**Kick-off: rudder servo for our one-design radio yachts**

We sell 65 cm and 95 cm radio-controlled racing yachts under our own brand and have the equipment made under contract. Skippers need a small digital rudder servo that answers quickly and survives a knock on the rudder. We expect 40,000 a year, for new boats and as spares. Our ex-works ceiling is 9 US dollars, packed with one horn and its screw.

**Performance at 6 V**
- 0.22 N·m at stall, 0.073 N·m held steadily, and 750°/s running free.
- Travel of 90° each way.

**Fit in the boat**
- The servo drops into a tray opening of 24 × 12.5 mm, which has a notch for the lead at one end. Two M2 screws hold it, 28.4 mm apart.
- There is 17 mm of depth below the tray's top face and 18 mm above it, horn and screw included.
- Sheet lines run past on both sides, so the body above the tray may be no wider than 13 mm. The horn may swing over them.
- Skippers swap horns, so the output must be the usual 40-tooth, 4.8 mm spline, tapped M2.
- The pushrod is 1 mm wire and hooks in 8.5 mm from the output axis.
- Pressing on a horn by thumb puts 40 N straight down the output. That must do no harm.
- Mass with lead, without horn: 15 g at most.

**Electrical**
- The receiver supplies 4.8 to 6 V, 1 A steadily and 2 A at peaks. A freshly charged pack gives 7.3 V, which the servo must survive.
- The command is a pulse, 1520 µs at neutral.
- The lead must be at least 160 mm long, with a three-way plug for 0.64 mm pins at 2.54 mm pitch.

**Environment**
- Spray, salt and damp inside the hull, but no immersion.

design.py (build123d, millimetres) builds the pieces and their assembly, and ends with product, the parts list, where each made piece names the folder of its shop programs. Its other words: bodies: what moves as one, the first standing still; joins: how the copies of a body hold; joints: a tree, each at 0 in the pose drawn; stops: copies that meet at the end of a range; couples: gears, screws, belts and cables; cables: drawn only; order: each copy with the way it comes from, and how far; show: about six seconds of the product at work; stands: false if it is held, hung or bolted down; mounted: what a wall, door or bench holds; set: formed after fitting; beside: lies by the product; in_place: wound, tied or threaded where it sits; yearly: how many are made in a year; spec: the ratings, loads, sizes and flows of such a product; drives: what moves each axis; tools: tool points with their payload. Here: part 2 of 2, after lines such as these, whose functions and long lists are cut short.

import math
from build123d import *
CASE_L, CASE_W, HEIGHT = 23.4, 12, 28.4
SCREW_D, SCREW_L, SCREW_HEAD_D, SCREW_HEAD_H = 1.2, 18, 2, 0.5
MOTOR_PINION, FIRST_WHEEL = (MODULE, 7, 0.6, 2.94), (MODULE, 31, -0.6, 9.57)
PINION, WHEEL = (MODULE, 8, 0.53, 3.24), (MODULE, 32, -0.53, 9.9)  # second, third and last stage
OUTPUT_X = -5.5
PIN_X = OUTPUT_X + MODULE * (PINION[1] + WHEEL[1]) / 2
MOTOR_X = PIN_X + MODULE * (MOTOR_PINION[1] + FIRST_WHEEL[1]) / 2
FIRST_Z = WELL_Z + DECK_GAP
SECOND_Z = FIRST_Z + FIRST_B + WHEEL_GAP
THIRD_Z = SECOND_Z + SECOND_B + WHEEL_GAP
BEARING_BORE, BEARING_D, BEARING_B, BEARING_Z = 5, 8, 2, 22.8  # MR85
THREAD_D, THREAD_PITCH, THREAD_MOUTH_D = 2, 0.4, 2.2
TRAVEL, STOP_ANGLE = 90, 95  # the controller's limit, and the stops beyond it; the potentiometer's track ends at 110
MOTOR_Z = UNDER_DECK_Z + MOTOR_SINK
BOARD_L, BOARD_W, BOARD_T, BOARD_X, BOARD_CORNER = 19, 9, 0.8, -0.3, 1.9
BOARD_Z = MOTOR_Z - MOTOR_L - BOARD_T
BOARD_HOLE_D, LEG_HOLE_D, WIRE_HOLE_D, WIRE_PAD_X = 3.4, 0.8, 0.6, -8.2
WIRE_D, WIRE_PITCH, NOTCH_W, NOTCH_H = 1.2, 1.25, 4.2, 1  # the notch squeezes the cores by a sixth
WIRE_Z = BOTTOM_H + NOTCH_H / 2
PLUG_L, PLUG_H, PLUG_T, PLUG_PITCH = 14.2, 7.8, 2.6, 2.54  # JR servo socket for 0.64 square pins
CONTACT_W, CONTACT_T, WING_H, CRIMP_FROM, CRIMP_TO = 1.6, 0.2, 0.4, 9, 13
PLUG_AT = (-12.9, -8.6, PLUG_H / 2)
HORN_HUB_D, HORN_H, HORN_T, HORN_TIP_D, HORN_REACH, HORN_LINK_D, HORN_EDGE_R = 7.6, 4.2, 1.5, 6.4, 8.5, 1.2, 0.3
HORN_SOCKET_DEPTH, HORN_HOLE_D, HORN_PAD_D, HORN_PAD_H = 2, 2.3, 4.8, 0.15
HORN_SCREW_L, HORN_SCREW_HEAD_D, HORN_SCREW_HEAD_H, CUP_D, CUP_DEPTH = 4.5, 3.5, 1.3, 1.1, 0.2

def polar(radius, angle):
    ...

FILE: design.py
# The 180 mm lead's middle line from the seal, twice round the case, to the plug:
# x, y, z, heading, the ribbon's roll from flat to upright, and the pitch of its cores
LEAD_WAY = [
    (-12.2, 0, WIRE_Z, 180, 0, WIRE_PITCH),
    (-16, 2.8, 4.1, 88, 75, WIRE_PITCH),
    (-11.7, 7, 2.6, 14, 90, WIRE_PITCH),
    (0, 10.5, 1.9, 20, 90, WIRE_PITCH),
    (10, 13, 1.9, 0, 90, WIRE_PITCH),
    (16, 6, 1.9, -92, 90, WIRE_PITCH),
    (10.9, -7.4, 1.9, -135, 90, WIRE_PITCH),
    (3.9, -11.3, 1.9, -165, 90, WIRE_PITCH),
    (-6.2, -12.4, 1.9, 177, 90, WIRE_PITCH),
    (-13.9, -10, 1.9, 146, 90, WIRE_PITCH),
    (-18.3, -2.9, 1.9, 98, 90, WIRE_PITCH),
    (-16.9, 3.9, 1.9, 58, 90, WIRE_PITCH),
    (-10, 9.2, 2, 20, 90, WIRE_PITCH),
    (10, 15, 3.6, 0, 90, WIRE_PITCH),
    (17.6, 7.5, 5.2, -92, 90, WIRE_PITCH),
    (14.9, -1.3, 5.6, -115, 90, WIRE_PITCH),
    (9.2, -9, 5.5, -157, 90, WIRE_PITCH),
    (PLUG_AT[0] + PLUG_L + 0.5, PLUG_AT[1], PLUG_AT[2], 180, 90, PLUG_PITCH),
]


def core(way):
    """The points of one core of the lead (1 brown, 0 red, -1 yellow), from its pad on the board to its contact."""
    points = [["case", [WIRE_PAD_X, way * WIRE_PITCH, BOARD_Z + BOARD_T], [-0.42, 0, 0.91]],
              ["case", [-CASE_L / 2 + 0.2, way * WIRE_PITCH, WIRE_Z], [-1, 0, 0]]]
    for x, y, z, heading, roll, pitch in LEAD_WAY:
        along_x, along_y = polar(1, math.radians(heading))
        aside, up = polar(way * pitch, math.radians(roll))
        points.append(["case", [x + aside * along_y, y - aside * along_x, z + up], [along_x, along_y, 0]])
    return points + [["case", [PLUG_AT[0] + CRIMP_FROM + 1, PLUG_AT[1], PLUG_AT[2] + way * PLUG_PITCH], [-1, 0, 0]]]


def on_axis(name, x, z):
    return {"name": name, "type": "hinge", "on": "case", "moves": name, "at": [x, 0, z], "axis": [0, 0, 1]}


LINK_HOLE = [OUTPUT_X, -HORN_REACH, HEIGHT + HORN_H - HORN_SOCKET_DEPTH - HORN_T / 2]
MOTOR = "brushed DC motor M10, 8 x 10 x 12, 6 V 0.85 A stall, 36000 rpm, 1.2 mN m"
POT = "servo potentiometer 5k, 9 mm, 220 degrees, hardened 2 mm shaft with a 1.4 mm D end"
BEARING = "stainless ball bearing MR85, 5 x 8 x 2, packed with waterproof grease"
PLUG = "JR servo socket, 3 ways at 2.54, gilt crimp contacts, 3 A"
CASE = {"material": "PA6-GF30", "finish": "#1c1d21 plastic"}
BRASS = {"material": "brass C360", "finish": "brass"}
BRONZE = {"material": "phosphor bronze", "finish": "bronze"}
STEEL = {"material": "alloy steel 42CrMo4", "finish": "steel"}  # as sold, 30 HRC; it runs in grease
COLD_BRASS = {"material": "brass C260", "finish": "brass"}  # upsetting the blank hardens it where the teeth are cut
PIN_STEEL = {"material": "bolt steel 23MnB4", "finish": "steel"}

product = {
    "name": "Digital metal-gear micro rudder servo",
    "yearly": 40000,
    "pieces": {
        "Top cover": {"folder": "top_cover", **CASE},
        "Middle case": {"folder": "middle_case", **CASE},
        "Bottom cover": {"folder": "bottom_cover", **CASE},
        "Motor pinion": {"folder": "motor_pinion", **BRASS},
        "First wheel": {"folder": "first_wheel", **BRASS},
        "First pinion": {"folder": "first_pinion", **BRONZE, "set": True},
        "Second wheel": {"folder": "second_wheel", **BRASS},
        "Second pinion": {"folder": "second_pinion", **BRONZE, "set": True},
        "Third wheel": {"folder": "third_wheel", **BRASS},
        "Third pinion": {"folder": "third_pinion", **STEEL},
        "Output gear": {"folder": "output_gear", **COLD_BRASS},
        "Output shaft": {"folder": "output_shaft", **BRASS},
        "Stop pin": {"folder": "stop_pin", **PIN_STEEL},
        "Horn": {"folder": "horn", "material": "acetal (POM)", "finish": "#eeeeec plastic"},
        "Board": {"folder": "board", "material": "FR4", "finish": "green plastic"},
        "Motor stator": {"bought": MOTOR, "material": "steel", "finish": "zinc steel", "grams": 2.2},
        "Motor rotor": {"bought": MOTOR, "material": "steel", "finish": "steel", "grams": 0.8},
        "Potentiometer": {"bought": POT, "material": "PBT-GF30", "finish": "#5fae52 plastic", "grams": 0.55},
        "Potentiometer shaft": {"bought": POT, "material": "stainless steel 420", "finish": "steel", "grams": 0.15},
        "Bearing inner ring": {"bought": BEARING, "material": "stainless steel 420", "finish": "steel", "grams": 0.1},
        "Bearing outer ring": {"bought": BEARING, "material": "stainless steel 420", "finish": "steel", "grams": 0.17},
        "Middle pin": {"bought": "hardened and ground pin 1.2 h6 x 12, 52 HRC", "material": "stainless steel 420", "finish": "steel", "grams": 0.1},
        "Bush": {"bought": "oil-filled sintered bronze bush 2 x 4 x 2", "material": "sintered bronze", "finish": "bronze", "grams": 0.12},
        "Case screw": {"bought": "thread-forming pan head screw 1.2 x 18, cross recess", "material": "steel", "finish": "nickel", "grams": 0.15,
                       "threads": [{"male": True, "d": SCREW_D, "pitch": -0.4, "from": [0, 0, 5 - SCREW_L], "to": [0, 0, -SCREW_L]}]},
        "Horn screw": {"bought": "pan head screw M2 x 4.5, nickel-plated", "material": "steel", "finish": "nickel", "grams": 0.18,
                       "threads": [{"male": True, "d": THREAD_D, "pitch": THREAD_PITCH, "from": [0, 0, 0], "to": [0, 0, -HORN_SCREW_L]}]},
        "Plug housing": {"bought": PLUG, "material": "PA6", "finish": "#1c1d21 plastic", "grams": 0.16},
        "Plug contact": {"bought": PLUG, "material": "phosphor bronze", "finish": "gold", "grams": 0.06},
        "Cable seal": {"bought": "white RTV silicone sealant, one bead", "material": "silicone", "finish": "#e8e6d8 rubber", "grams": 0.03},
    },
    "bodies": {
        "case": ["Middle case-1"],
        "output": ["Output gear-1", "Output shaft-1", "Stop pin-1", "Bearing inner ring-1", "Potentiometer shaft-1"],
        "third gear": ["Third pinion-1", "Third wheel-1"],
        "second gear": ["Second pinion-1", "Second wheel-1"],
        "first gear": ["First pinion-1", "First wheel-1"],
        "rotor": ["Motor rotor-1", "Motor pinion-1"],
    },
    "joins": [
        ["Motor pinion-1", "Motor rotor-1", "press"],
        ["First pinion-1", "First wheel-1", "stake"],
        ["Second pinion-1", "Second wheel-1", "stake"],
        ["Third pinion-1", "Third wheel-1", "press"],
        ["Output shaft-1", "Output gear-1", "press"],
        ["Stop pin-1", "Output gear-1", "press"],
        ["Bearing outer ring-1", "Top cover-1", "press"],
        ["Bush-1", "Middle case-1", "press"],
        ["Middle pin-1", "Middle case-1", "press"],
        ["Potentiometer-1", "Middle case-1", "press"],
        ["Motor stator-1", "Middle case-1", "glue"],
        ["Motor stator-1", "Board-1", "solder"],
        ["Potentiometer-1", "Board-1", "solder"],
    ],
    "joints": [
        {**on_axis("output", OUTPUT_X, BEARING_Z), "range": [-TRAVEL, TRAVEL]},
        on_axis("third gear", PIN_X, THIRD_Z),
        on_axis("second gear", OUTPUT_X, SECOND_Z),  # it runs on the potentiometer's shaft, which turns with the output
        on_axis("first gear", PIN_X, FIRST_Z),
        on_axis("rotor", MOTOR_X, MOTOR_Z),
    ],
    "stops": [{"joint": "output", "at": end, "between": ["Stop pin-1", "Top cover-1"]} for end in (-STOP_ANGLE, STOP_ANGLE)],
    "couples": [
        {"follows": "third gear", "drive": "output", "ratio": -WHEEL[1] / PINION[1], "between": ["Third pinion-1", "Output gear-1"]},
        {"follows": "second gear", "drive": "third gear", "ratio": -WHEEL[1] / PINION[1], "between": ["Second pinion-1", "Third wheel-1"]},
        {"follows": "first gear", "drive": "second gear", "ratio": -WHEEL[1] / PINION[1], "between": ["First pinion-1", "Second wheel-1"]},
        {"follows": "rotor", "drive": "first gear", "ratio": -FIRST_WHEEL[1] / MOTOR_PINION[1], "between": ["Motor pinion-1", "First wheel-1"]},
    ],
    # At 6 V, less what bridge and lead drop: 1.1 mN m x 283 x 0.72 at stall, and 35600 rpm / 283 running free.
    "drives": [{"joint": "output", "by": ["Motor stator-1", "Motor rotor-1"], "rated": 0.073, "peak": 0.22, "speed": 750, "brake": False}],
    "tools": [{"on": "Output shaft-1", "at": LINK_HOLE, "payload_kg": 0.8}],
    "stands": False,
    "mounted": ["Top cover-1"],  # its tabs are screwed to the boat's tray
    # Supply: 4.8 to 6 V (7.3 V at most), 1 A steady and 2 A peak, from the receiver by the red and brown cores; the boat's switch cuts it.
    # Logic rail: 3.3 V, 5 mA, from the board's regulator, for the controller, the bridge's inputs and the potentiometer.
    # Motor: 0.83 A at stall and 1.6 A in a reversal (1 A and 2 A at 7.3 V), by its two tabs soldered into the board, from a bridge of
    #   2.9 and 3.5 A MOSFETs, which lose 0.1 W each at most. Each gate has its own line, so the bridge brakes on its low sides.
    #   The controller cuts the drive to a third when the potentiometer shows the shaft held off its mark for two seconds.
    # Potentiometer: wiper, with 10 nF, to the controller's converter, by its three legs soldered into the board.
    # Command: a pulse of 1520 us at neutral, by the yellow core through 1k to the controller's timer gate.
    "cables": [{"d": WIRE_D, "finish": finish, "through": core(way)}
               for way, finish in ((1, "#6b4232 plastic"), (0, "#c8201c plastic"), (-1, "#d9920b plastic"))],
    "order": [
        {"put": ["Middle case-1"]},
        {"put": ["Bush-1"], "from": [0, 0, 1], "travel": 5},
        {"group": "motor", "steps": [{"put": ["Motor stator-1", "Motor rotor-1"]}, {"put": ["Motor pinion-1"], "from": [0, 0, 1], "travel": 4}]},
        {"put": ["Potentiometer-1", "Potentiometer shaft-1"], "from": [0, 0, -1], "travel": 20},
        {"put": ["@motor"], "from": [0, 0, -1], "travel": 16},
        {"put": ["Board-1"], "from": [0, 0, -1], "travel": 5},
        {"group": "plug", "steps": [{"put": ["Plug housing-1", "Plug contact-1", "Plug contact-2", "Plug contact-3"]}]},
        {"put": ["@plug"], "from": [0, -1, 0], "travel": 10},  # it comes crimped on the lead, which is soldered into the board
        {"put": ["Middle pin-1"], "from": [0, 0, 1], "travel": 10},
        {"group": "first gear", "steps": [{"put": ["First wheel-1"]}, {"put": ["First pinion-1"], "from": [0, 0, 1], "travel": 1}]},
        {"group": "second gear", "steps": [{"put": ["Second wheel-1"]}, {"put": ["Second pinion-1"], "from": [0, 0, 1], "travel": 1}]},
        {"group": "third gear", "steps": [{"put": ["Third wheel-1"]}, {"put": ["Third pinion-1"], "from": [0, 0, 1], "travel": 2}]},
        {"group": "output", "steps": [{"put": ["Output gear-1"]}, {"put": ["Output shaft-1"], "from": [0, 0, 1], "travel": 5},
                                      {"put": ["Stop pin-1"], "from": [-1, 0, 0], "travel": 5}]},
        {"group": "cover", "steps": [{"put": ["Top cover-1"]}, {"put": ["Bearing inner ring-1", "Bearing outer ring-1"], "from": [0, 0, -1], "travel": 12}]},
        {"put": ["@first gear"], "from": [0, 0, 1], "travel": 12},  # each gear is greased as it is stacked
        {"put": ["@second gear"], "from": [0, 0, 1], "travel": 12},
        {"put": ["@third gear"], "from": [0, 0, 1], "travel": 12},
        {"put": ["@output"], "from": [0, 0, 1], "travel": 10},
        {"put": ["@cover"], "from": [0, 0, 1], "travel": 16},
        {"put": ["Bottom cover-1"], "from": [0, 0, -1], "travel": 8},
        {"put": [f"Case screw-{k}" for k in (1, 2, 3, 4)], "from": [0, 0, -1], "travel": 20},
        {"put": ["Cable seal-1"], "in_place": "poured"},  # it seals by sticking to case and cores
        {"put": ["Horn-1", "Horn screw-1"], "from": [0, 0, 1], "travel": 10},
    ],
    "beside": ["Horn-1", "Horn screw-1"],
    "show": [{"move": {"output": 45}, "seconds": 1}, {"move": {"output": -45}, "seconds": 1.2}, {"move": {"output": 85}, "seconds": 1.4},
             {"move": {"output": -85}, "seconds": 1.6}, {"move": {"output": 0}, "seconds": 1}],
    "spec": {"grams": 13.25, "volts": 6,
             "loads": [{"joint": "output", "newton_metres": 0.22},
                       {"on": "Output shaft-1", "newtons": 26, "way": [1, 0, 0], "at": [OUTPUT_X, 0, HEIGHT]},  # the pushrod at stall
                       {"on": "Output shaft-1", "newtons": 40, "way": [0, 0, -1], "at": [OUTPUT_X, 0, HEIGHT]}]},  # a thumb fitting the horn
}
